# Inside door handle, small off-road car

**Who and why**
- Owners and garages replacing a broken inside handle on a front door.
- One unit holds the grip that releases the latch and the lock control. It is a cheap product; 30,000 a year.

**Must fit**
- Cut-out 120 × 60 mm in a 4 mm trim panel, covered by at least 5 mm all round.
- One ST4.8 tapping screw (ISO 7049), 81 mm from the cut-out's rod end, 6 mm off centre toward the lock rod, seat 19.2 mm behind the trim face.
- Two 4 mm steel rods with right-angle ends, inside bend radius up to 4 mm. They run toward the rod end about 24 mm behind the trim face: release 12 mm to one side of centre, lock 16 mm to the other.

**Size and mass**
- Visible frame up to 155 × 95 mm; closed handle up to 22 mm proud of the trim.
- Moving parts stay within 38 mm behind the trim face.
- Up to 100 g.

**Use**
- Two fingers, 40 mm across, reach behind the grip.
- Release: pull the rod at least 14 mm against 80 N, with at most 45 N at the fingers.
- Lock: move the rod at least 11 mm against 8 N, with at most 20 N at the thumb. The latch holds both lock positions; key and actuator also move this rod, so the handle must not resist.
- The grip returns by itself and stays shut under 10 g shocks.

**Abuse and environment**
- 250 N on the grip, at the end of travel or with the latch jammed; 100 N on the lock control.
- −30 to +80 °C, sun through the glass, dry side of the door.

**Look**
- Dark, with grained frame and grip to match the trim.

**Maker**
- A mid-sized car-parts firm with pressing, moulding, die casting, machining and assembly, and the usual outside suppliers of wire parts, fasteners, plating and painting.

## Design

## What the door and the hand ask for

The rods lie about 24 mm behind the trim, while the hand works in front of it. Both controls therefore have to carry motion through the panel. I put the origin on a pivot axis 2.5 mm behind the trim face, with x running from the rod end toward the fingers and z into the cabin.

Three load cases size the handle:

- **Working pull:** 80 N at the release rod.
- **Abuse pull:** 250 N, taken 65 mm from the pivot, is 250 × 65 = 16,250 N mm.
- **Thumb abuse:** 100 N on the lock control.

## Two controls on one axis

A long lever and a short lock rocker sit side by side on the same axis. Each has a crank hanging behind the trim. The lever is 18 mm wide and the rocker 17 mm. With their bays and walls they take 55.6 mm of the 60 mm cut-out.

| Choice | Taken | Alternative | Why it loses |
|---|---|---|---|
| Place of the lock | beside the lever's root | in line with the lever | 98 mm lever well + 46 mm rocker + 30 mm rim = 174 mm; the limit is 155 |
| Crank radius | 22.5 mm | 30 mm | with the 8.3 mm eye radius and 2.5 mm to the trim it reaches 40.8 mm; the limit is 38 |
| | | 15 mm | needs 56° of swing for a 14 mm stroke; 22.5 mm needs 36° |
| Lock control | rocker | slider | knob and rod lie about 29 mm apart, so 8 N tilts the slider with 230 N mm and it may bind |
| Lever pivot | moulded stubs, snapped in | steel pin | one more piece, pressed in from the side |
| Lever material | glass-filled nylon | die-cast zinc | roughly 15.5 cm³ weighs 21 g in nylon and 104 g in zinc, which breaks the 100 g limit |

## Getting 16 mm of rod from one pull

The release crank leans 21° toward the rod end at rest and swings 42°, so it passes through square at mid-travel. Its stroke is 2 × 22.5 × sin 21° = 16.1 mm, and the rod stays nearly parallel to the trim.

The grip's tip is 85 mm from the pivot. The fingers enter an opening about 54 mm long and 29 mm wide beside the grip. Behind the middle of the grip the dish is about 21 mm deep.

A torsion spring closes the lever: 1.2 mm wire, 10.2 mm mean diameter, 4.2 turns. Its rate is 206,000 × 1.2⁴ / (10.8 × 10.2 × 4.18 × 360) = 2.6 N mm per degree. With 40° of preload it gives about 100 N mm closed and 210 N mm open.

## Where a 250 N pull goes

If one stop 14 mm below the pivot took the whole moment, it would see 16,250 / 14 = 1,160 N, and the stubs would have to react it. I use two stops instead. The crank's flank meets a 4 mm rib behind the deck, and the lever's back meets the end of its window about 6 mm above the pivot. Over about 20 mm this couple is 810 N a side, a mean of 31 MPa on the 4 × 6.5 mm where crank and rib meet.

The 7.5 mm stubs sit in 7.8 mm half-round seats that open backwards, so a working pull presses them home. Sprung fingers in the bay walls catch a 1.3 mm tail on each stub and prop it from behind.

## A lock that the latch can drive back

The rocker has two wings and turns 34°. Its crank goes from 4° on one side of square to 30° on the other: 22.5 × (sin 4° + sin 30°) = 12.8 mm. It has no detent, because the latch holds the rod and the key must be able to move it.

Its C-shaped hub snaps from the front over a 4 mm bar through a 3.2 mm mouth. The thumb pushes it onto the solid bar, and the pressed wing lands on a second bar, so no snap carries the push.

## One clip for both rods

Both eyes are 7.7 mm holes with a 2.7 mm land, so one clip serves both. Its split shank snaps into the eye. The rod's bent end then fills the bore and keeps the shank from closing, and a jaw holds the rod's long leg.

## Materials and tools for 30,000 a year

This volume carries moulds for all the plastic pieces. Shape then replaces screws and pins.

| Piece | Material | Process | What it asks of the shape |
|---|---|---|---|
| Housing, 1 | PC-ABS: low, even shrinkage for a flat frame; tough enough for the snaps | injection moulded, opening square to the trim; one slide for the hooks, one for the fingers | hollow rim with 2 mm walls; 14° skirt and 3° well for the grain |
| Pull lever, 1 | PA6 with 30% glass, for the bending load | injection moulded along the pivot, one slide under the grip | 3° draft on the grip; grip and root cored |
| Lock rocker, 1 | unfilled PA6: the hub must flex, and the piece stands in the sun | injection moulded along the pivot | open shell on one side plate; jaws free of the plate |
| Rod clip, 2 | acetal: springy, and slides well on nylon | injection moulded along the arm, with a core pin | jaw of nearly constant section |
| Return spring, 1 | spring steel, phosphated | CNC coiled | straight legs |

The mounting screw and the rods belong to the door. Nothing is painted; the grain is etched into the moulds.

The grooves that core the grip open where the fingers pull, and sharp edges there could cut them. The slide that forms the grooves therefore rounds their edges to 0.8 mm, all but the last 2 mm at the heel.

## Snapping it together

1. Press the rocker over its bar from the front.
2. Slip the spring onto the lever's hub.
3. Turn the housing face down and feed the grip through its window from behind, tilted about 40°. A bevelled lip and two converging ribs under the deck guide the spring's long leg.
4. Press the stubs home until the fingers snap behind the tails.
5. Snap a clip into each eye, then check swing and return.

On the door, two hooks slide behind the panel at the rod end and the screw goes in through the dish.

## Check against the brief

| Target | Result | Verdict |
|---|---|---|
| Frame up to 155 × 95 mm | 140 × 84 mm | met |
| Up to 22 mm proud | 18.9 mm, at the grip | met |
| Within 38 mm behind the trim face | 22.5 + 8.3 + 2.5 = 33.3 mm, eye at mid-swing | met |
| Covers the cut-out by 5 mm | 6.8 mm at the tightest corner | met |
| Panel, screw and rods | hook gap only about 4.1 mm at the 4 mm panel's edge; 5.3 mm screw hole, 81 mm from the cut-out's rod end with about 0.8 mm of gap there, 6 mm off centre, seat 16.7 + 2.5 = 19.2 mm behind the trim face; clips for 4 mm rods, 12.2 and 15.9 mm off centre | screw and rods met; hook fit to be tested, once the buyer has given the panel's thickness tolerance and the gap is widened to suit |
| Up to 100 g | estimated 75 to 85 g | to be weighed |
| Room for two fingers, 40 mm | opening about 54 mm long; behind the middle of the grip it is at least 15 mm deep over about 44 mm | met |
| Release at least 14 mm | 16.1 mm | met |
| Finger force up to 45 N | (80 × 22.5 + 210) / 56 = 36 N, pulled square to the grip with the fingers in the middle of the opening; 41 N at its inner end, 48.5 mm from the pivot; friction comes on top and may use up the margin there; if the sum with friction exceeds 45 N, the opening must start farther from the pivot | to be tested |
| Lock at least 11 mm | 12.8 mm | met |
| Thumb force up to 20 N | 8 × 22.5 / 14 = 13 N, 14 mm out on the wing; about 18 N if the raised wing is pressed straight in; friction comes on top and has yet to be worked out | to be tested |
| Lock control does not resist the key | no detent | met |
| Returns; stays shut at 10 g | 100 N mm against at most 8.2 N mm of weight (21 g at 40 mm), which 10 g makes 82 N mm | to be tested |
| 250 N on the grip | at the stop and room temperature it should hold, with slight local yield; about 200 N at 80 °C; about 175 N with the latch jammed | missed when hot or jammed |
| 100 N on the lock | about 50 MPa in the stop bar, more in its corners, near yield at room temperature and so past it at 80 °C; the stop bars must be thicker, to a size still to be worked out, and stay clear of the rod clip, and of the crank as the rocker goes in | missed when hot |
| −30 to +80 °C, sun | strength falls short when hot, as above; the plastics must be ordered in UV-stabilised grades; fading, and the snaps at −30 °C, are not shown | missed when hot; sun and cold to be tested |
| Dark, grained frame and grip | grained there; dish and rocker are smooth | met |
| Cheap | six pieces, no fasteners of its own | not costed |

Both lever stops must be enlarged until they carry the 250 N pull at 80 °C. With the latch jammed, the rod holds back 16,250 / (22.5 × cos 21°) = 770 N, for which the crank, clip, stubs and seats must be sized anew, at 80 °C too; this may cost grams and some of the 4.4 mm left in the cut-out's width.

One weak spot stays open: only the 1.3 mm tails keep the lever from being pushed out backwards. The push they withstand must be worked out before release, and tails and fingers enlarged if it is too small.

I accept these weak spots:
- The rear walls and dish have 0.75° of draft, and stubs, seats and eyes have none, so the moulds need good polish and care at ejection.
- Thick ribs behind the deck may leave faint sink marks.

To the buyer: the model that follows has neither the larger lever stops, nor the thicker stop bars, nor the parts sized for a jammed latch. All of them hold up its release, because a handle that breaks can leave someone shut in.

design.py (build123d, millimetres) builds the pieces and their assembly, and ends with product, the parts list, where each made piece names the folder of its shop programs. Its other words: bodies: what moves as one, the first standing still; joins: how the copies of a body hold; joints: a tree, each at 0 in the pose drawn; after: joints that move first; holds_by: the pair that keeps a setting, or hand, or load; flexible: thin and springy; stops: copies that meet at the end of a range; springs: their two ends; order: each copy with the way it comes from, and how far; show: about six seconds of the product at work; stands: false if it is held, hung or bolted down; mounted: what a wall, door or bench holds; part_of: the larger machine; yearly: how many are made in a year; spec: the ratings, loads, sizes and flows of such a product; turn: leaves its place by turning.

FILE: design.py
"""Interior door handle: a pull lever and a lock rocker snap into one housing, and each crank carries a rod clip."""
from math import cos, radians, sin, tan

from build123d import *


# Housing: origin on the pivot axis in the middle of the width, z out of the door
WALL, DRAFT = 2, 0.75
GRAIN_DRAFT = 3  # for the etched grain of bezel and lever, which is drawn smooth
BEZEL_X, TRIM_Z, FACE_Z = (-41, 99), 2.5, 14.7
BEZEL_W, SIDE_BOW = 84, 4
BEZEL_R, SKIRT_SLOPE, EDGE_R = 10, 14, 3
WELL_X, WELL_R = (-25.5, 85), 4
WELL_W, DECK_Z = 52.4, 7.7  # sunk deck
UNDER_Z = DECK_Z - WALL
SIDE_Y = 27.8  # outer face of the side walls
END_X, BACK_Z, SEAM_X, SEAM_H = -27, -14, 11.6, 0.25
CUP_X, CUP_W = (28.5, 83), 2 * (SIDE_Y - WALL)  # smooth inside
DISH_Y = 6  # toward the far side, clear of the grip
DISH_AT, DISH_R = (54.5, DISH_Y, 19.5), 37
FOOT_AT, FOOT_D, FOOT_Z = (53, DISH_Y), 20, -16.7
FOOT_T, SCREW_HOLE = 3, 5.3  # clearance for an ISO 7049 ST4.8 tapping screw
HOOK_X, HOOK_Z, HOOK_R, HOOK_TOP, HOOK_BOTTOM = -31, -5, 2.3, -1.4, -10
HOOK_Y, HOOK_T = SIDE_Y - 1.1, 1.5

# The lever's snap pivot
STUB_D, PLAY, SEAT_LIP, MOUTH_X = 7.5, 0.3, -0.9, 8
SEAT_R = (STUB_D + PLAY) / 2
TIP_IN, TIP_OUT = (1.5, -3.6), (4.2, -2.3)  # corners of a finger's tip, which props the stub
RELIEF_X, RELIEF_Z, RELIEF_W, RELIEF_R = 9.9, (-8.8, -0.1), 2, 1
SEAT_W, SEAT_RIB, CHEEK_T, CROWN_T = 3.5, 2, 1.6, 0.6  # the seat reaches SEAT_W into the bay
TAIL, TAIL_FLAT, LEAD_IN = 1.3, 0.7, 1.3  # a stub's tail lies so far in the wall, and pushes the fingers outward on its way in
RING_D, DIMPLE_D, RING_H = 6, 3.6, 0.15  # on a stub's end
HUB_D, CORE_D, LAND_D = 8.5, 3.6, 15.4

# The rocker's pivot and stops
BAR_D, JAW_T, MOUTH, HUB_RIB = 4, 1.6, 3.2, 1.4
HUB_END = 0.4  # the hub stands so far out of each side, and leaves the nylon room to swell
STOP_BAR_X, STOP_BAR_Z = (19.6, 22.5), -10

# Lever and rocker: z along the pivot toward the near side, 0 on the crank's far face
WIDTH, ROCKER_W, EYE_HOLE, EYE_LAND, SHOULDER = 18, 17, 7.7, 2.7, 0.5
CRANK_R, BOSS_D = 22.5, 14.5
LEVER_EYE, EYE_RECESS, LEVER_LEAN = 16.6, 9.5, -21
BACK, BACK_R, FRONT = -9.6, 30, 8.4  # the crank's flanks, from its centre line
GRIP_Z, GRIP_R, HEEL_X = 11.5, 2.4, 16.5
MARK_AT, MARK_D = (19, 18.3), 1.6
LEVER_T, SWING, LEVER_WINDOW, REST_X = 4.5, 42, (-10.6, 14.5), (77.5, 81.5)
HEEL_Z, ROOT_X, ROOT_R = DECK_Z + 0.6, 11.5, 5  # the crank's flank sweeps into the heel
TAPER_X, TAPER_R = 32, 20  # from here the grip deepens down to the heel
STOP_SPAN, STOP_T = (10.5, 17.8), 4
GROOVE_X, GROOVE_W, GROOVE_FOOT, GROOVE_TOP, GRIP_RIB = (HEEL_X + 0.3, 79), 3.1, HEEL_Z - 1, 18, 3.5
GROOVE_EDGE = 0.8  # radius of the grooves' edges, on which the fingers pull
ROCKER_R, ROCKER_DIP, WING_SLOPE, WING_R = 22.3, 8.2, 12, 4
ROCKER_EYE, ROCKER_LEAN, ROCK, ROCKER_DRAFT = 13, -4, 34, 1
RIM, ROCKER_WINDOW = -0.5, (-ROCKER_R - 0.6, ROCKER_R + 0.6)

# One bay for each control, between two walls: its width and its middle
LEVER_BAY, ROCKER_BAY = WIDTH + 2 * (SHOULDER + SEAT_W) + PLAY, ROCKER_W + 2 * SHOULDER + PLAY
LEVER_MID, ROCKER_MID = (LEVER_BAY - CUP_W) / 2, (CUP_W - ROCKER_BAY) / 2

# Rod clip: z along its shank, x along its arm
ROD_D, BARB_D, SLIT, ARM_L, ARM_W = 4, 8.5, 2.5, 22.5, 12  # for a 4 mm rod with a right-angle end, bent at an inside radius of up to 4
END_PLAY, BARB_L, ARM_T, ARM_FALL, BELL_R = 0.4, 1.5, 2, 0.3, 3
BARB_W, SLIT_FLARE, BACK_D, BACK_Y = 8, 1, 3.6, -0.9  # the barb is oval, the slit flares, and the wall opposite is thinned to bend
SHANK_D, NECK_L = EYE_HOLE - PLAY, EYE_LAND + END_PLAY
JAW_X, ROD_Z, LIP_T, THROAT = 16.5, -4.8, 1.2, 3.7
PULL_CLIP_TILT, LOCK_CLIP_TILT = 20, 16

# Return spring
WIRE, PITCH, TURNS, LONG_LEG, SHORT_LEG, SPLAY, PRELOAD, SPRING_ROOM = 1.2, 1.3, 4, 25, 7, 4, 40, 7.2
COIL_R, WRAP = UNDER_Z - WIRE / 2, TURNS * 360 + 90 + LEVER_LEAN - SPLAY
COIL_L = PITCH * WRAP / 360
PICKUP_X, PICKUP_LAND = 12, 0.5  # the deck's lip, which picks up the long leg as the lever goes in
FUNNEL_X, FUNNEL_MOUTH, FUNNEL_H = (16.5, 22), 5.4, 2  # two ribs under the deck, which centre that leg

LEVER_Y, ROCKER_Y = LEVER_MID + LEVER_T - WIDTH / 2, ROCKER_MID + EYE_LAND - ROCKER_W / 2
SPRING_Y = LEVER_MID + WIDTH / 2 - SPRING_ROOM + COIL_L + WIRE / 2 + PLAY


def polar(radius, angle):
    return radius * cos(radians(angle)), radius * sin(radians(angle))


def on_crank(lean, aside, along):
    """A point beside a line that hangs from the pivot at that lean."""
    (x0, y0), (x1, y1) = polar(aside, lean), polar(along, lean - 90)
    return x0 + x1, y0 + y1


def outline(*corners, mirrored=False):
    """A polygon of (x, y) or (x, y, corner radius); mirrored: these are one half of it."""
    if mirrored:
        corners += tuple((-x, *rest) for x, *rest in corners[::-1])
    with BuildSketch() as shape:
        Polygon(*[corner[:2] for corner in corners])
        for x, y, radius in (corner for corner in corners if len(corner) == 3):
            fillet(shape.vertices().sort_by_distance((x, y, 0))[0], radius)
    return shape.sketch


def disc(diameter, at=(0, 0)):
    with BuildSketch() as shape, Locations(at):
        Circle(diameter / 2)
    return shape.sketch


def plan(xs, y, width, radius=0, grow=0):
    """A rectangle between two x, centred on y."""
    with BuildSketch() as shape, Locations((sum(xs) / 2, y)):
        Rectangle(abs(xs[1] - xs[0]) + 2 * grow, width + 2 * grow)
        if radius:
            fillet(shape.vertices(), radius + grow)
    return shape.sketch


def drafted(sketch, start, end, angle=DRAFT, true_at=None, edge=0):
    """The sketch drawn along z, narrowing from start to end; it has its own size at start, or at true_at. edge rounds the end."""
    way = Vector(0, 0, end - start).normalized()
    with BuildPart() as body:
        extrude(Pos(0, 0, start) * sketch, abs(end - start), way)
        draft(body.faces().filter_by(Plane.XY, reverse=True), Plane((0, 0, start if true_at is None else true_at), z_dir=way), angle)
        if edge:
            fillet(body.edges().group_by(Axis((0, 0, 0), way))[-1], edge)
    return body.part


def across(sketch, y=0, width=BEZEL_W):
    """A side view (x, z) drawn along y."""
    with BuildPart() as body:
        extrude(Plane.XZ.offset(-y - width / 2) * sketch, width, (0, -1, 0))
    return body.part


def bezel(inset=0):
    """The rim as a solid block, or what lies so far under its skin."""
    x0, x1, y = BEZEL_X[0] + inset, BEZEL_X[1] - inset, BEZEL_W / 2 - inset
    with BuildSketch() as edge:
        with BuildLine():
            for side in (-1, 1):
                ThreePointArc((x0, side * (y - SIDE_BOW)), ((x0 + x1) / 2, side * y), (x1, side * (y - SIDE_BOW)))
            for x in (x0, x1):
                Line((x, SIDE_BOW - y), (x, y - SIDE_BOW))
        make_face()
        fillet(edge.vertices(), BEZEL_R - inset)
    with BuildPart() as rim:
        add(drafted(edge.sketch, TRIM_Z, FACE_Z - inset, SKIRT_SLOPE))
        top = rim.edges().group_by(Axis.Z)[-1]
        if inset:
            chamfer(top, WALL / 2)
        else:
            fillet(top, EDGE_R)
    return rim.part


def well(grow=0):
    """The opening in the bezel, down to the deck."""
    return drafted(plan(WELL_X, 0, WELL_W, WELL_R, grow), FACE_Z - grow / 2, DECK_Z - grow, GRAIN_DRAFT, DECK_Z)


def side_view(inset=0):
    """The outline of the walls behind the deck, which the cup's floor follows."""
    with BuildSketch() as side:
        add(outline((END_X, BACK_Z + 0.7), (-SEAM_X, BACK_Z), (SEAM_X, BACK_Z), (35, -12.7, 5), (43, -6.5, 15), (49.5, FACE_Z), (END_X - 0.4, FACE_Z)))
        offset(amount=-inset)
    return across(side.sketch)


def cup(grow=0):
    """The room for the fingers: a trough, a round dish and the screw's foot."""
    inset = WALL - grow
    floor = FOOT_Z + inset * FOOT_T / WALL
    with BuildPart() as room:
        with Locations(DISH_AT):
            Sphere(DISH_R - inset, rotation=(90, 0, 0))
        add(side_view(inset))
        add(drafted(disc(FOOT_D - 2 * inset, FOOT_AT), FOOT_Z / 2, floor, GRAIN_DRAFT, floor))
        add(drafted(plan(CUP_X, 0, CUP_W, grow=grow), DECK_Z - grow / 2, floor, true_at=UNDER_Z), mode=Mode.INTERSECT)
    return room.part


def pivot_windows():
    """What the side slide takes out of both walls of the lever's bay: the V, the closed reliefs and room for the stubs' tails."""
    low, high = RELIEF_Z
    view = outline((SEAT_R, SEAT_LIP), (RELIEF_X, high, RELIEF_R), (RELIEF_X, low, RELIEF_R), (RELIEF_X - RELIEF_W, low, RELIEF_R), TIP_OUT, (TIP_IN[0], TIP_OUT[1]),
                   TIP_IN, (MOUTH_X, BACK_Z, 2), (SEAM_X, BACK_Z - 0.5), (SEAM_X, BACK_Z - 3), mirrored=True)
    with BuildSketch() as tail:  # no higher than the slide can pass under the skirt
        Circle(SEAT_R)
        add(plan((-4, 4), TRIM_Z - 4, 8, 1.8), mode=Mode.INTERSECT)
    with BuildPart() as windows:
        add(drafted(view, SIDE_Y + 1, -LEVER_MID - LEVER_BAY / 2 - WALL - 0.5, 0.5, SIDE_Y), rotation=(90, 0, 0))
        add(across(tail.sketch, LEVER_MID, LEVER_BAY + 2 * WALL + 1))
    return windows.part


def lever_seats():
    """Beside each finger wall a cheek holds the journal and takes the side thrust. Two ribs tie it to the wall, which is thickened between them."""
    bottom = SEAT_LIP - 0.5
    with BuildPart() as seats:
        for side in (-1, 1):
            wall = LEVER_MID + side * LEVER_BAY / 2
            add(drafted(plan((-SEAM_X, SEAM_X), wall - side * (SEAT_W - CHEEK_T / 2), CHEEK_T), UNDER_Z, bottom))
            add(drafted(plan((-SEAT_R, SEAT_R), wall, 2 * CROWN_T), UNDER_Z, 0))
            for way in (-1, 1):
                add(drafted(plan((way * (SEAT_R - 0.3), way * (SEAT_R + SEAT_RIB)), wall - side * (SEAT_W - WALL) / 2, SEAT_W), UNDER_Z, bottom))
        add(across(disc(2 * SEAT_R)), mode=Mode.SUBTRACT)
    return seats.part


def lead_ins():
    """Bevels on the bay's side of the fingers, up which the tails ride."""
    slope = (MOUTH_X - TIP_IN[0]) / (TIP_IN[1] - BACK_Z)
    vee = outline((TIP_IN[0] - slope, TIP_IN[1] + 1), (MOUTH_X + 2 * slope, BACK_Z - 2), mirrored=True)
    with BuildPart() as bevels:
        for side, depth in ((-1, LEAD_IN), (1, LEAD_IN - 0.2)):
            face = -LEVER_MID - side * LEVER_BAY / 2
            add(drafted(vee, face, face - side * WALL, 45, face - side * depth), rotation=(90, 0, 0))
    return bevels.part


def rocker_bars():
    """Side views of three bars across the rocker's bay, its pivot and two stops for its rim, and of the flat lands on the walls above them."""
    x0, x1 = STOP_BAR_X
    z0, z1 = (RIM / cos(radians(ROCK / 2)) - x * tan(radians(ROCK / 2)) for x in STOP_BAR_X)
    with BuildSketch() as bars:
        Circle(BAR_D / 2)
        add(outline((x0, z0), (x0 + 0.05, z0 - 0.8), (x1 - 0.9, STOP_BAR_Z), (x1 - 0.1, STOP_BAR_Z), (x1, z1)))  # cut away where the rod clip swings by
        mirror(about=Plane.YZ)
    with BuildSketch() as lands:
        add(outline((x0 - 0.6, UNDER_Z), (x0, z0), (x1, z1), (x1 + 0.3, UNDER_Z)))
        mirror(about=Plane.YZ)
        add(outline((BAR_D + 0.3, UNDER_Z), (BAR_D, 0), mirrored=True))
        add(bars.sketch, mode=Mode.SUBTRACT)
    return bars.sketch, lands.sketch


def openings():
    """What is open toward the face: two windows, the room over the rocker's bars and the screw hole."""
    # The open lever's back lands on the end of its window, which follows the lever's draft
    near, far = (LEVER_MID + side * (LEVER_BAY / 2 - SEAT_W) for side in (-1, 1))
    landing = [(LEVER_WINDOW[0] + abs(y - LEVER_Y) * tan(radians(GRAIN_DRAFT)), y) for y in (far, LEVER_Y, near)]
    rocker_window = plan(ROCKER_WINDOW, ROCKER_MID, ROCKER_BAY)
    with BuildPart() as holes:
        add(across(rocker_bars()[1]) & drafted(rocker_window, UNDER_Z, BACK_Z, 0.5))
        for window in (outline(*landing, (LEVER_WINDOW[1], near), (LEVER_WINDOW[1], far)), rocker_window):
            add(drafted(window, DECK_Z, UNDER_Z, true_at=UNDER_Z))
        add(drafted(disc(SCREW_HOLE, FOOT_AT), FOOT_Z + FOOT_T, FOOT_Z, true_at=FOOT_Z))
    return holes.part


def leg_guide():
    """The spring's long leg comes in tip first: a bevelled lip at the window's end picks it up, and it slides along the deck into a funnel."""
    x0, x1 = FUNNEL_X
    mouth, throat, rib = FUNNEL_MOUTH / 2, (WIRE + PLAY) / 2, 0.6 * WALL
    lip = outline((PICKUP_X, UNDER_Z), (x0, UNDER_Z), (LEVER_WINDOW[1] + 0.5, DECK_Z), (PICKUP_X, UNDER_Z + PICKUP_LAND))
    with BuildPart() as guide:
        add(across(lip, SPRING_Y, FUNNEL_MOUTH + 2 * rib))
        for side in (-1, 1):
            wing = outline(*[(x, SPRING_Y + side * y) for x, y in ((x0, mouth), (x1, throat), (x1, throat + rib), (x0, mouth + rib))])
            add(drafted(wing, UNDER_Z, UNDER_Z - FUNNEL_H))
    return guide.part


def hook_gap():
    """The side view of the gap over a hook, which takes the trim panel."""
    x0, x1 = BEZEL_X[0] + 3, END_X + 0.5
    with BuildSketch() as gap:
        add(outline((x0, TRIM_Z), (x0, HOOK_Z), (HOOK_X, HOOK_Z), (HOOK_X - 0.5, HOOK_Z + HOOK_R - 0.1), (x1, HOOK_TOP), (x1, TRIM_Z - 0.3)))
        add(disc(2 * HOOK_R, (HOOK_X, HOOK_Z)), mode=Mode.SUBTRACT)
    return gap.sketch


def make_housing():
    with BuildSketch() as hook:  # with a rib that fills the rim above it
        x0, x1 = BEZEL_X[0] + 1, END_X + 0.5
        add(outline((x1, FACE_Z - 1.5), (x0 + 3, FACE_Z - 1.5), (x0, TRIM_Z), (x0 + WALL, TRIM_Z), (HOOK_X, HOOK_Z), (HOOK_X - 1.1, HOOK_Z - HOOK_R + 0.3), (x1, HOOK_BOTTOM)))
        add(disc(2 * HOOK_R, (HOOK_X, HOOK_Z)))
        add(hook_gap(), mode=Mode.SUBTRACT)
    with BuildPart() as walls:
        for y, width in ((LEVER_MID, LEVER_BAY), (ROCKER_MID, ROCKER_BAY)):
            add(drafted(plan((END_X - 1, CUP_X[0]), y, width + 2 * WALL), FACE_Z - WALL / 2, BACK_Z, true_at=UNDER_Z))
            add(drafted(plan((END_X - 2, CUP_X[0] + 1), y, width), BACK_Z, FACE_Z, true_at=UNDER_Z), mode=Mode.SUBTRACT)
        for x in (-SEAM_X, SEAM_X):  # fine seams at the edges of the side slide
            add(drafted(disc(1, (x, 0.5 - SIDE_Y - SEAM_H)), UNDER_Z, BACK_Z))
        add(side_view(), mode=Mode.INTERSECT)
        add(lead_ins(), mode=Mode.SUBTRACT)
    with BuildPart() as housing:
        add(bezel())
        add(bezel(WALL), mode=Mode.SUBTRACT)
        add([well(WALL), cup(WALL), walls.part, lever_seats()])
        for side in (-1, 1):
            add(across(hook.sketch) & drafted(plan(BEZEL_X, side * HOOK_Y, HOOK_T), FACE_Z, BACK_Z, 0.5, TRIM_Z))
        for view in rocker_bars():
            add(across(view, ROCKER_MID, ROCKER_BAY + WALL))
        # A rib, out of sight under the grip, stops the lever's crank and runs out under the cup's floor
        face = [on_crank(LEVER_LEAN + SWING, FRONT, along) for along in STOP_SPAN]
        x0, x1 = face[0][0] - 0.15, CUP_X[0] - 1
        add(across(outline((x0, UNDER_Z), *face, (x1 + 2, BACK_Z - 0.3), (x1 + 8, BACK_Z + 1.8), (x1, UNDER_Z))) & drafted(plan(BEZEL_X, LEVER_Y - STOP_T / 2, STOP_T), UNDER_Z, BACK_Z, 0.5))
        add([well(), cup(), openings(), pivot_windows()], mode=Mode.SUBTRACT)
        add(leg_guide())
        add(drafted(plan(REST_X, LEVER_Y - 1.5, 2.4), UNDER_Z, GRIP_Z, GRAIN_DRAFT, GRIP_Z))  # rest for the grip's tip
        fillet(housing.faces().sort_by(Axis.Z)[-1].inner_wires()[0].edges(), EDGE_R / 2)
    return housing.part


def trunnion():
    """Thrust boss, hub and two stubs. Each is a round journal with a tail, whose top is cut away to clear its window."""
    middle = LEVER_T - WIDTH / 2
    with BuildPart() as hub:
        with Locations((0, 0, middle)):
            Cylinder(STUB_D / 2, LEVER_BAY + 2 * TAIL)
        for end in (0, -1):
            chamfer(hub.edges().filter_by(GeomType.CIRCLE).sort_by(Axis.Z)[end], (STUB_D - RING_D) / 2, RING_H, reference=hub.faces().sort_by(Axis.Z)[end])
        with Locations(Plane(hub.faces().sort_by(Axis.Z)[-1])):
            Hole(DIMPLE_D / 2, RING_H)
        for side in (-1, 1):
            with Locations(Location((0, 0, middle + side * (LEVER_BAY / 2 + TAIL)), -SWING / 2)), Locations((0, TAIL_FLAT)):
                Box(STUB_D, STUB_D, 2 * (TAIL + PLAY), align=(Align.CENTER, Align.MIN, Align.CENTER), mode=Mode.SUBTRACT)
        add(drafted(disc(BOSS_D), 0, LEVER_T + SHOULDER, GRAIN_DRAFT, LEVER_T))
        add(drafted(disc(HUB_D), 0, LEVER_T - WIDTH - SHOULDER, 0.5))
    return hub.part


def hub_core():
    """The blind hole that cores the hub."""
    return drafted(disc(CORE_D), LEVER_T - (WIDTH + LEVER_BAY) / 2 - TAIL, LEVER_T + WALL, 0.5)


def root_pocket():
    """The pocket that cores the lever's root from the near side."""
    far = LEVER_T - WIDTH
    with BuildPart() as pocket:
        add(drafted(outline((13, 17.6), (7.3, 16.1), (-1.2, 9.2), (0, 4.5), (5, 4.5), (7.5, 11), (12.8, 13.6)), LEVER_T + SHOULDER, far + 3, 1))
        add(drafted(plan((-3, HEEL_X), 0, 2 * (DECK_Z + 0.7)), far, far + SPRING_ROOM + WALL, 1), mode=Mode.SUBTRACT)  # a step round the spring's room
    return pocket.part


def grip_grooves():
    """Two grooves that core the grip from below."""
    with BuildPart() as grooves:
        for side in (-1, 1):
            groove = plan(GROOVE_X, WIDTH / 2 - LEVER_T + side * (GROOVE_W + GRIP_RIB) / 2, GROOVE_W, 1.2)
            add(drafted(groove, GROOVE_FOOT, GROOVE_TOP, 1, GRIP_Z), rotation=(-90, 0, 0))
        x0, x1 = GROOVE_X
        with BuildSketch():  # their floor follows the grip's top
            Polygon((x0 - 1, 0), (x1 + 3, 0), (x1 + 3, GRIP_Z), (x1 - 6, GROOVE_TOP - 1), (x0 - 1, GROOVE_TOP))
        extrude(amount=WIDTH, both=True, mode=Mode.INTERSECT)
    return grooves.part

def groove_edges():
    """The foot of the slide under the grip, which rounds the grooves' edges. It is drawn just clear of the grip's underside and the grooves' walls."""
    clear, x0, x1 = 0.02, 2 * HEEL_X - TAPER_X, GROOVE_X[1] + 5
    middles = [WIDTH / 2 - LEVER_T + side * (GROOVE_W + GRIP_RIB) / 2 for side in (-1, 1)]
    under = outline((x0, 0), (x0, 2 * HEEL_Z - GRIP_Z - clear), (TAPER_X, GRIP_Z - clear, TAPER_R), (x1, GRIP_Z - clear), (x1, 0))
    with BuildPart() as slide:
        add(drafted(under, LEVER_T - WIDTH, LEVER_T, GRAIN_DRAFT, 0))
        for middle in middles:
            add(drafted(plan(GROOVE_X, middle, GROOVE_W, 1.2, -clear), GROOVE_FOOT, GRIP_Z + 2 * GROOVE_EDGE, 1, GRIP_Z), rotation=(-90, 0, 0))
        # One edge of each groove is enough: the fillet runs on all round it
        fillet([slide.edges().sort_by_distance((TAPER_X + WIDTH, GRIP_Z, -middle))[0] for middle in middles], GROOVE_EDGE)
        extrude(plan((HEEL_X + 2, x1 - 2), GRIP_Z, 10), WIDTH, both=True, mode=Mode.INTERSECT)  # clear of the lever's root
    return slide.part


def make_pull_lever():
    def at(aside, along, *radius):
        return *on_crank(LEVER_LEAN, aside, along), *radius

    far = LEVER_T - WIDTH
    grip = outline(at(BACK, 8, 3.6), at(-1, 8, 3.6), (5, HEEL_Z, 3), (HEEL_X, HEEL_Z, TAPER_R), (TAPER_X, GRIP_Z, TAPER_R), (90, GRIP_Z, 3.3), (78.5, 20.1, 11), at(BACK, -19.7, BACK_R))
    flank_top = at(FRONT, -7)
    root = outline(at(BACK + 4, -3), (3, -3), flank_top, (ROOT_X, HEEL_Z, ROOT_R), (HEEL_X, HEEL_Z), (HEEL_X, GRIP_Z + 4), (6, GRIP_Z + 4))
    with BuildSketch() as crank:
        add(outline(at(BACK, 4), at(BACK, CRANK_R), at(0, CRANK_R), at(FRONT, CRANK_R - 5.5), flank_top, at(0, -3)))
        add(disc(LEVER_EYE, at(0, CRANK_R)))
    # Room for the spring, all below the deck: the short leg lies against its back wall, and its roof parks the long leg for fitting
    r = -on_crank(-SPLAY, -COIL_R - WIRE / 2, SHORT_LEG)[0]
    room = outline((HEEL_X, -10), (HEEL_X, r), (*at(-r, -r * tan(radians(45 + LEVER_LEAN / 2))), r), at(-r, 12))
    core = outline(at(0.3 - r, -2.5), at(0.3 - r, 10), at(3, 10), at(3, 0), at(0, -2.5))  # beside the hub
    with BuildPart() as lever:
        for end in (LEVER_T, far):
            add([drafted(grip, 0, end, GRAIN_DRAFT, edge=GRIP_R), drafted(root, 0, end, 1)])
        add(drafted(crank.sketch, 0, LEVER_T, 1, edge=0.5))
        add(drafted(disc(LAND_D), far + GRIP_R, far - SHOULDER))  # the far thrust face
        add([drafted(room, far - SHOULDER, far + SPRING_ROOM, 0.5, far + SPRING_ROOM), drafted(core, far, 0, 0.5, far)], mode=Mode.SUBTRACT)
        add(trunnion())
        add([root_pocket(), hub_core(), grip_grooves(), groove_edges()], mode=Mode.SUBTRACT)
        with Locations((*at(0, CRANK_R), LEVER_T)):
            CounterBoreHole(EYE_HOLE / 2, EYE_RECESS / 2, LEVER_T - EYE_LAND)
        with Locations((*MARK_AT, LEVER_T)):  # ejector mark
            Hole(MARK_D / 2, 0.4)
    return lever.part


def keyhole(side):
    """One half of the bore and mouth of the rocker's hub. The mouth points straight back when the left wing is down."""
    middle = EYE_LAND - ROCKER_W / 2
    with BuildSketch() as hole:
        Circle(BAR_D / 2 + 0.1)
        add(outline((MOUTH / 2, 0), (MOUTH / 2, -BAR_D / 2), (MOUTH / 2 + 1, -BAR_D / 2 - JAW_T - 0.5), mirrored=True), rotation=-ROCK / 2)
    return drafted(hole.sketch, middle + side * (ROCKER_W / 2 + 1), middle, 0.5, middle)


def make_lock_rocker():
    """Drawn in mid-travel. Its hub is a clip that snaps over the housing's bar from the front, so that the thumb presses it home."""
    lean, far, reach = ROCKER_LEAN + ROCK / 2, EYE_LAND - ROCKER_W, 2 * ROCKER_R
    eye, top = on_crank(lean, 0, CRANK_R), ROCKER_DIP + reach * tan(radians(WING_SLOPE))
    hub_r = (BAR_D + PLAY) / 2 + JAW_T
    free_x = hub_r + 1.2
    with BuildSketch() as wings:  # the second wing mirrors the first
        Circle(ROCKER_R)
        add(outline((reach, top), (0, ROCKER_DIP, 20), (-reach, top), (-reach, -reach), (reach, -reach)), mode=Mode.INTERSECT)
        fillet(wings.vertices().group_by(Axis.Y)[-1], WING_R)
    with BuildSketch() as hollow:
        add(wings.sketch)
        offset(amount=-WALL)
    with BuildSketch() as body:
        add(wings.sketch)
        split(bisect_by=Plane.XZ.offset(-RIM), keep=Keep.BOTTOM)
    with BuildSketch() as crank:  # it passes beside the bar
        add(outline((free_x, 2), (free_x, -4, 8), on_crank(lean, -ROCKER_EYE / 2, CRANK_R), on_crank(lean, ROCKER_EYE / 2, CRANK_R), (free_x + 10, 2)))
        add(disc(ROCKER_EYE, eye))
    with BuildSketch() as hub:
        Circle(hub_r)
        add(plan((-HUB_RIB / 2, HUB_RIB / 2), ROCKER_DIP / 2, ROCKER_DIP - WALL))
    with BuildPart() as rocker:
        add([drafted(body.sketch, 0, EYE_LAND, ROCKER_DRAFT, edge=1.4), drafted(crank.sketch, 0, EYE_LAND, ROCKER_DRAFT)])
        add(drafted(body.sketch, 0, far, ROCKER_DRAFT, edge=0.8))
        add(drafted(hollow.sketch, far, 0, 0.5, far), mode=Mode.SUBTRACT)
        add(drafted(outline((free_x, 2.5, 0.6), (free_x, RIM - 1), mirrored=True), EYE_LAND, 0, ROCKER_DRAFT, 0), mode=Mode.SUBTRACT)  # frees the hub's jaws
        for end in (EYE_LAND + HUB_END, far - HUB_END):
            add(drafted(hub.sketch, 0, end, 0.5))
        add([keyhole(1), keyhole(-1)], mode=Mode.SUBTRACT)
        with Locations(eye):
            Hole(EYE_HOLE / 2)
    return rocker.part


def clip_core(reach=0):
    """The bore for the rod's bent end, tightest inside the barb; the bell mouth that takes the rod's bend; and the slit and thinned back that let the barb close."""
    r, start, end = (ROD_D + PLAY) / 2, -ARM_T - 1 - reach, NECK_L + BARB_L
    with BuildPart() as core:
        with BuildSketch(Plane.XZ):
            add(outline((0, start), (r + BELL_R + 0.2, start), (r + BELL_R + 0.1, -ARM_T), (r, -ARM_T, BELL_R), (r - 0.1, end), (0, end)))
        revolve(axis=Axis.Z)
        slit = outline((SLIT / 2, 1), ((SLIT + SLIT_FLARE) / 2, ARM_W / 2 + 1.5), mirrored=True)
        add([drafted(gap, start, end, 1, end) for gap in (slit, disc(BACK_D, (0, BACK_Y)))])
    return core.part


def make_rod_clip():
    half, outside = ARM_W / 2, ROD_Z - ROD_D / 2 - LIP_T
    with BuildSketch() as jaw:  # snaps sideways over the rod
        add(outline((-half, -1), (-half, -ARM_T - 1.5), (-3, outside, 3), (4, outside, 0.5), (4, ROD_Z - 2.3), (1.3, ROD_Z + ROD_D / 2 - 0.1 - THROAT), (0, ROD_Z + ROD_D / 2 - 0.1), (4, -1.5), (4, -1)))
        add(disc(ROD_D, (0, ROD_Z)), mode=Mode.SUBTRACT)
    with BuildPart() as clip:
        with BuildSketch():
            Circle(half - 0.2)
            add(outline((0, 0.2 - half), (JAW_X, -half), (ARM_L, 0.1 - half, 0.6), (ARM_L, half - 0.1, 0.6), (JAW_X, half), (0, half - 0.2)))
        extrude(amount=-ARM_T - 1)
        add(across(outline((-half, -0.1), (-half, 0.1 - ARM_T), (JAW_X, -ARM_T - 0.2), (ARM_L, -ARM_T - 0.1), (ARM_L, -ARM_FALL), (0, 0))), mode=Mode.INTERSECT)
        add(Plane.YZ * drafted(jaw.sketch, JAW_X, ARM_L, 0.5))
        for x, width, height in ((3.5, 2.2, 1.2), (JAW_X, 2.6, 2.8)):  # rib along the arm
            with BuildSketch(Plane.YZ.offset(x)), Locations((1.5 - half, -1)):
                Rectangle(width, height, align=(Align.CENTER, Align.MAX))
        loft()
        with BuildSketch(Plane.XY.offset(-1)):  # shank
            Circle(SHANK_D / 2)
        extrude(amount=NECK_L + 1)
        for z, length, width in ((0, BARB_D, BARB_W), (0.4, BARB_D, BARB_W), (BARB_L, SHANK_D - 0.2, SHANK_D - 0.2)):  # barb
            with BuildSketch(Plane.XY.offset(NECK_L + z)):
                Ellipse(length / 2, width / 2)
        loft(ruled=True)
        add(clip_core(), mode=Mode.SUBTRACT)
    return clip.part


def make_return_spring():
    with BuildPart() as spring:
        with BuildLine():
            coil = Helix(PITCH, COIL_L, COIL_R)
        sweep((coil ^ 0) * disc(WIRE), coil, is_frenet=True)
        ends = spring.faces().filter_by(GeomType.PLANE).sort_by(Axis.Z)
        extrude(ends[0], LONG_LEG, (0, -1, 0))
        extrude(ends[1], SHORT_LEG, (*polar(1, WRAP + 90), 0))
    return spring.part


PULL_EYE, LOCK_EYE = on_crank(LEVER_LEAN, 0, CRANK_R), on_crank(ROCKER_LEAN, 0, CRANK_R)
LEG_TIP = on_crank(LEVER_LEAN - SPLAY, -COIL_R, SHORT_LEG)
LIFT, AXIS = LEVER_EYE / 2 - PULL_EYE[1], [0, -1, 0]
PULL_ROD, LOCK_ROD = -180 - PULL_CLIP_TILT, -180 - LOCK_CLIP_TILT  # the clips' turn into line with the rods
PULL_CLIP_TURN, LOCK_CLIP_TURN = [-262, 22], [-264, 44]  # with no rod, a clip turns until its jaw meets the lever or the rocker


def point(y, at=(0, 0)):
    """A point of the side view, at y."""
    return [at[0], y, LIFT + at[1]]


def place(y, turn=0, at=(0, 0)):
    return Location(point(y, at), (90, 0, turn))


if __name__ == "__main__":
    rod_clip = make_rod_clip()
    assembly = Compound(children=[
        Location(point(0)) * make_housing(),  # Housing-1
        place(LEVER_Y) * make_pull_lever(),  # Pull lever-1
        place(ROCKER_Y, -ROCK / 2) * make_lock_rocker(),  # Lock rocker-1
        place(LEVER_Y + END_PLAY / 2, PULL_CLIP_TILT, PULL_EYE) * rod_clip,  # Rod clip-1
        place(ROCKER_Y + END_PLAY / 2, LOCK_CLIP_TILT, LOCK_EYE) * rod_clip,  # Rod clip-2
        place(SPRING_Y, 90) * make_return_spring(),  # Return spring-1
    ])

product = {
    "name": "Interior door handle",
    "yearly": 30000,
    "pieces": {
        "Housing": {"folder": "housing", "material": "PC-ABS", "finish": "black textured plastic"},
        "Pull lever": {"folder": "pull_lever", "material": "PA6-GF30", "finish": "black textured plastic"},
        "Lock rocker": {"folder": "lock_rocker", "material": "PA6", "finish": "#38383a plastic"},
        "Rod clip": {"folder": "rod_clip", "material": "acetal (POM)", "finish": "#e2dacc plastic"},
        "Return spring": {"folder": "return_spring", "material": "spring steel", "finish": "blackened steel", "flexible": True},
    },
    "bodies": {"housing": ["Housing-1"], "lever": ["Pull lever-1"], "rocker": ["Lock rocker-1"], "pull clip": ["Rod clip-1"], "lock clip": ["Rod clip-2"]},
    # Each snap is also a running bearing; the V fingers, barbs and jaws flex only as they are fitted and are drawn rigid
    "joins": [["Pull lever-1", "Housing-1", "snap"], ["Lock rocker-1", "Housing-1", "snap"], ["Rod clip-1", "Pull lever-1", "snap"], ["Rod clip-2", "Lock rocker-1", "snap"]],
    "joints": [
        {"name": "pull", "type": "hinge", "on": "housing", "moves": "lever", "at": point(LEVER_MID), "axis": AXIS, "range": [0, SWING]},
        # The rocker follows the lock rod: the toggle spring in the door's latch holds it locked or unlocked
        {"name": "lock", "type": "hinge", "on": "housing", "moves": "rocker", "at": point(ROCKER_MID), "axis": AXIS, "range": [0, ROCK], "after": {"lock clip": LOCK_ROD}, "holds_by": "load"},
        {"name": "pull clip", "type": "hinge", "on": "lever", "moves": "pull clip", "at": point(LEVER_Y, PULL_EYE), "axis": AXIS, "range": PULL_CLIP_TURN, "holds_by": "load"},
        {"name": "lock clip", "type": "hinge", "on": "rocker", "moves": "lock clip", "at": point(ROCKER_Y, LOCK_EYE), "axis": AXIS, "range": LOCK_CLIP_TURN, "holds_by": "load"},
    ],
    "stops": [{"joint": joint, "at": at, "between": pair} for joint, pair, ends in (
        ("pull", ["Pull lever-1", "Housing-1"], (0, SWING)), ("lock", ["Lock rocker-1", "Housing-1"], (0, ROCK)),
        ("pull clip", ["Rod clip-1", "Pull lever-1"], PULL_CLIP_TURN), ("lock clip", ["Rod clip-2", "Lock rocker-1"], LOCK_CLIP_TURN)) for at in ends],
    "springs": [{"copy": "Return spring-1", "from": ["housing", point(SPRING_Y, (LONG_LEG, COIL_R))], "to": ["lever", point(SPRING_Y - COIL_L, LEG_TIP)]}],
    "order": [
        {"put": ["Housing-1"]},
        {"put": ["Lock rocker-1"], "turn": {"at": point(0), "axis": AXIS, "angle": ROCK}, "path": [[0, 0, 45]]},
        {"group": "lever", "steps": [{"put": ["Pull lever-1"]}, {"put": ["Return spring-1"], "from": [0, 1, 0], "travel": 15}]},
        # The deck picks up the spring's parked leg as the lever is pressed home; it goes in at its fitted shape
        {"put": ["@lever"], "turn": {"at": point(0), "axis": AXIS, "angle": 40}, "path": [[0, 0, -16.3], [-75, 0, -63]]},
        {"put": ["Rod clip-1", "Rod clip-2"], "path": [[0, 5, 0], [0, 0, -30]]},
    ],
    "show": [
        {"move": {"pull clip": PULL_ROD, "lock clip": LOCK_ROD}, "seconds": 1},
        {"move": {"lock": ROCK, "lock clip": LOCK_ROD - ROCK}, "seconds": 1},
        {"move": {"lock": 0, "lock clip": LOCK_ROD}, "seconds": 1},
        {"move": {"pull": SWING, "pull clip": PULL_ROD - SWING}, "seconds": 2},
        {"move": {"pull": 0, "pull clip": PULL_ROD}, "seconds": 1},
    ],
    "stands": False,
    "mounted": ["Housing-1"],
    "part_of": "car door",
    "spec": {
        "size": [140, None, None], "grams": 75,
        "work": [{"drive": "pull", "by": "hand", "out": "pull", "travel": SWING, "newtons": 80 * CRANK_R},
                 {"drive": "lock", "by": "finger", "out": "lock", "travel": ROCK, "newtons": 8 * CRANK_R}],
        "loads": [{"joint": "pull", "newtons": 250}, {"joint": "lock", "newtons": 100}],
    },
}
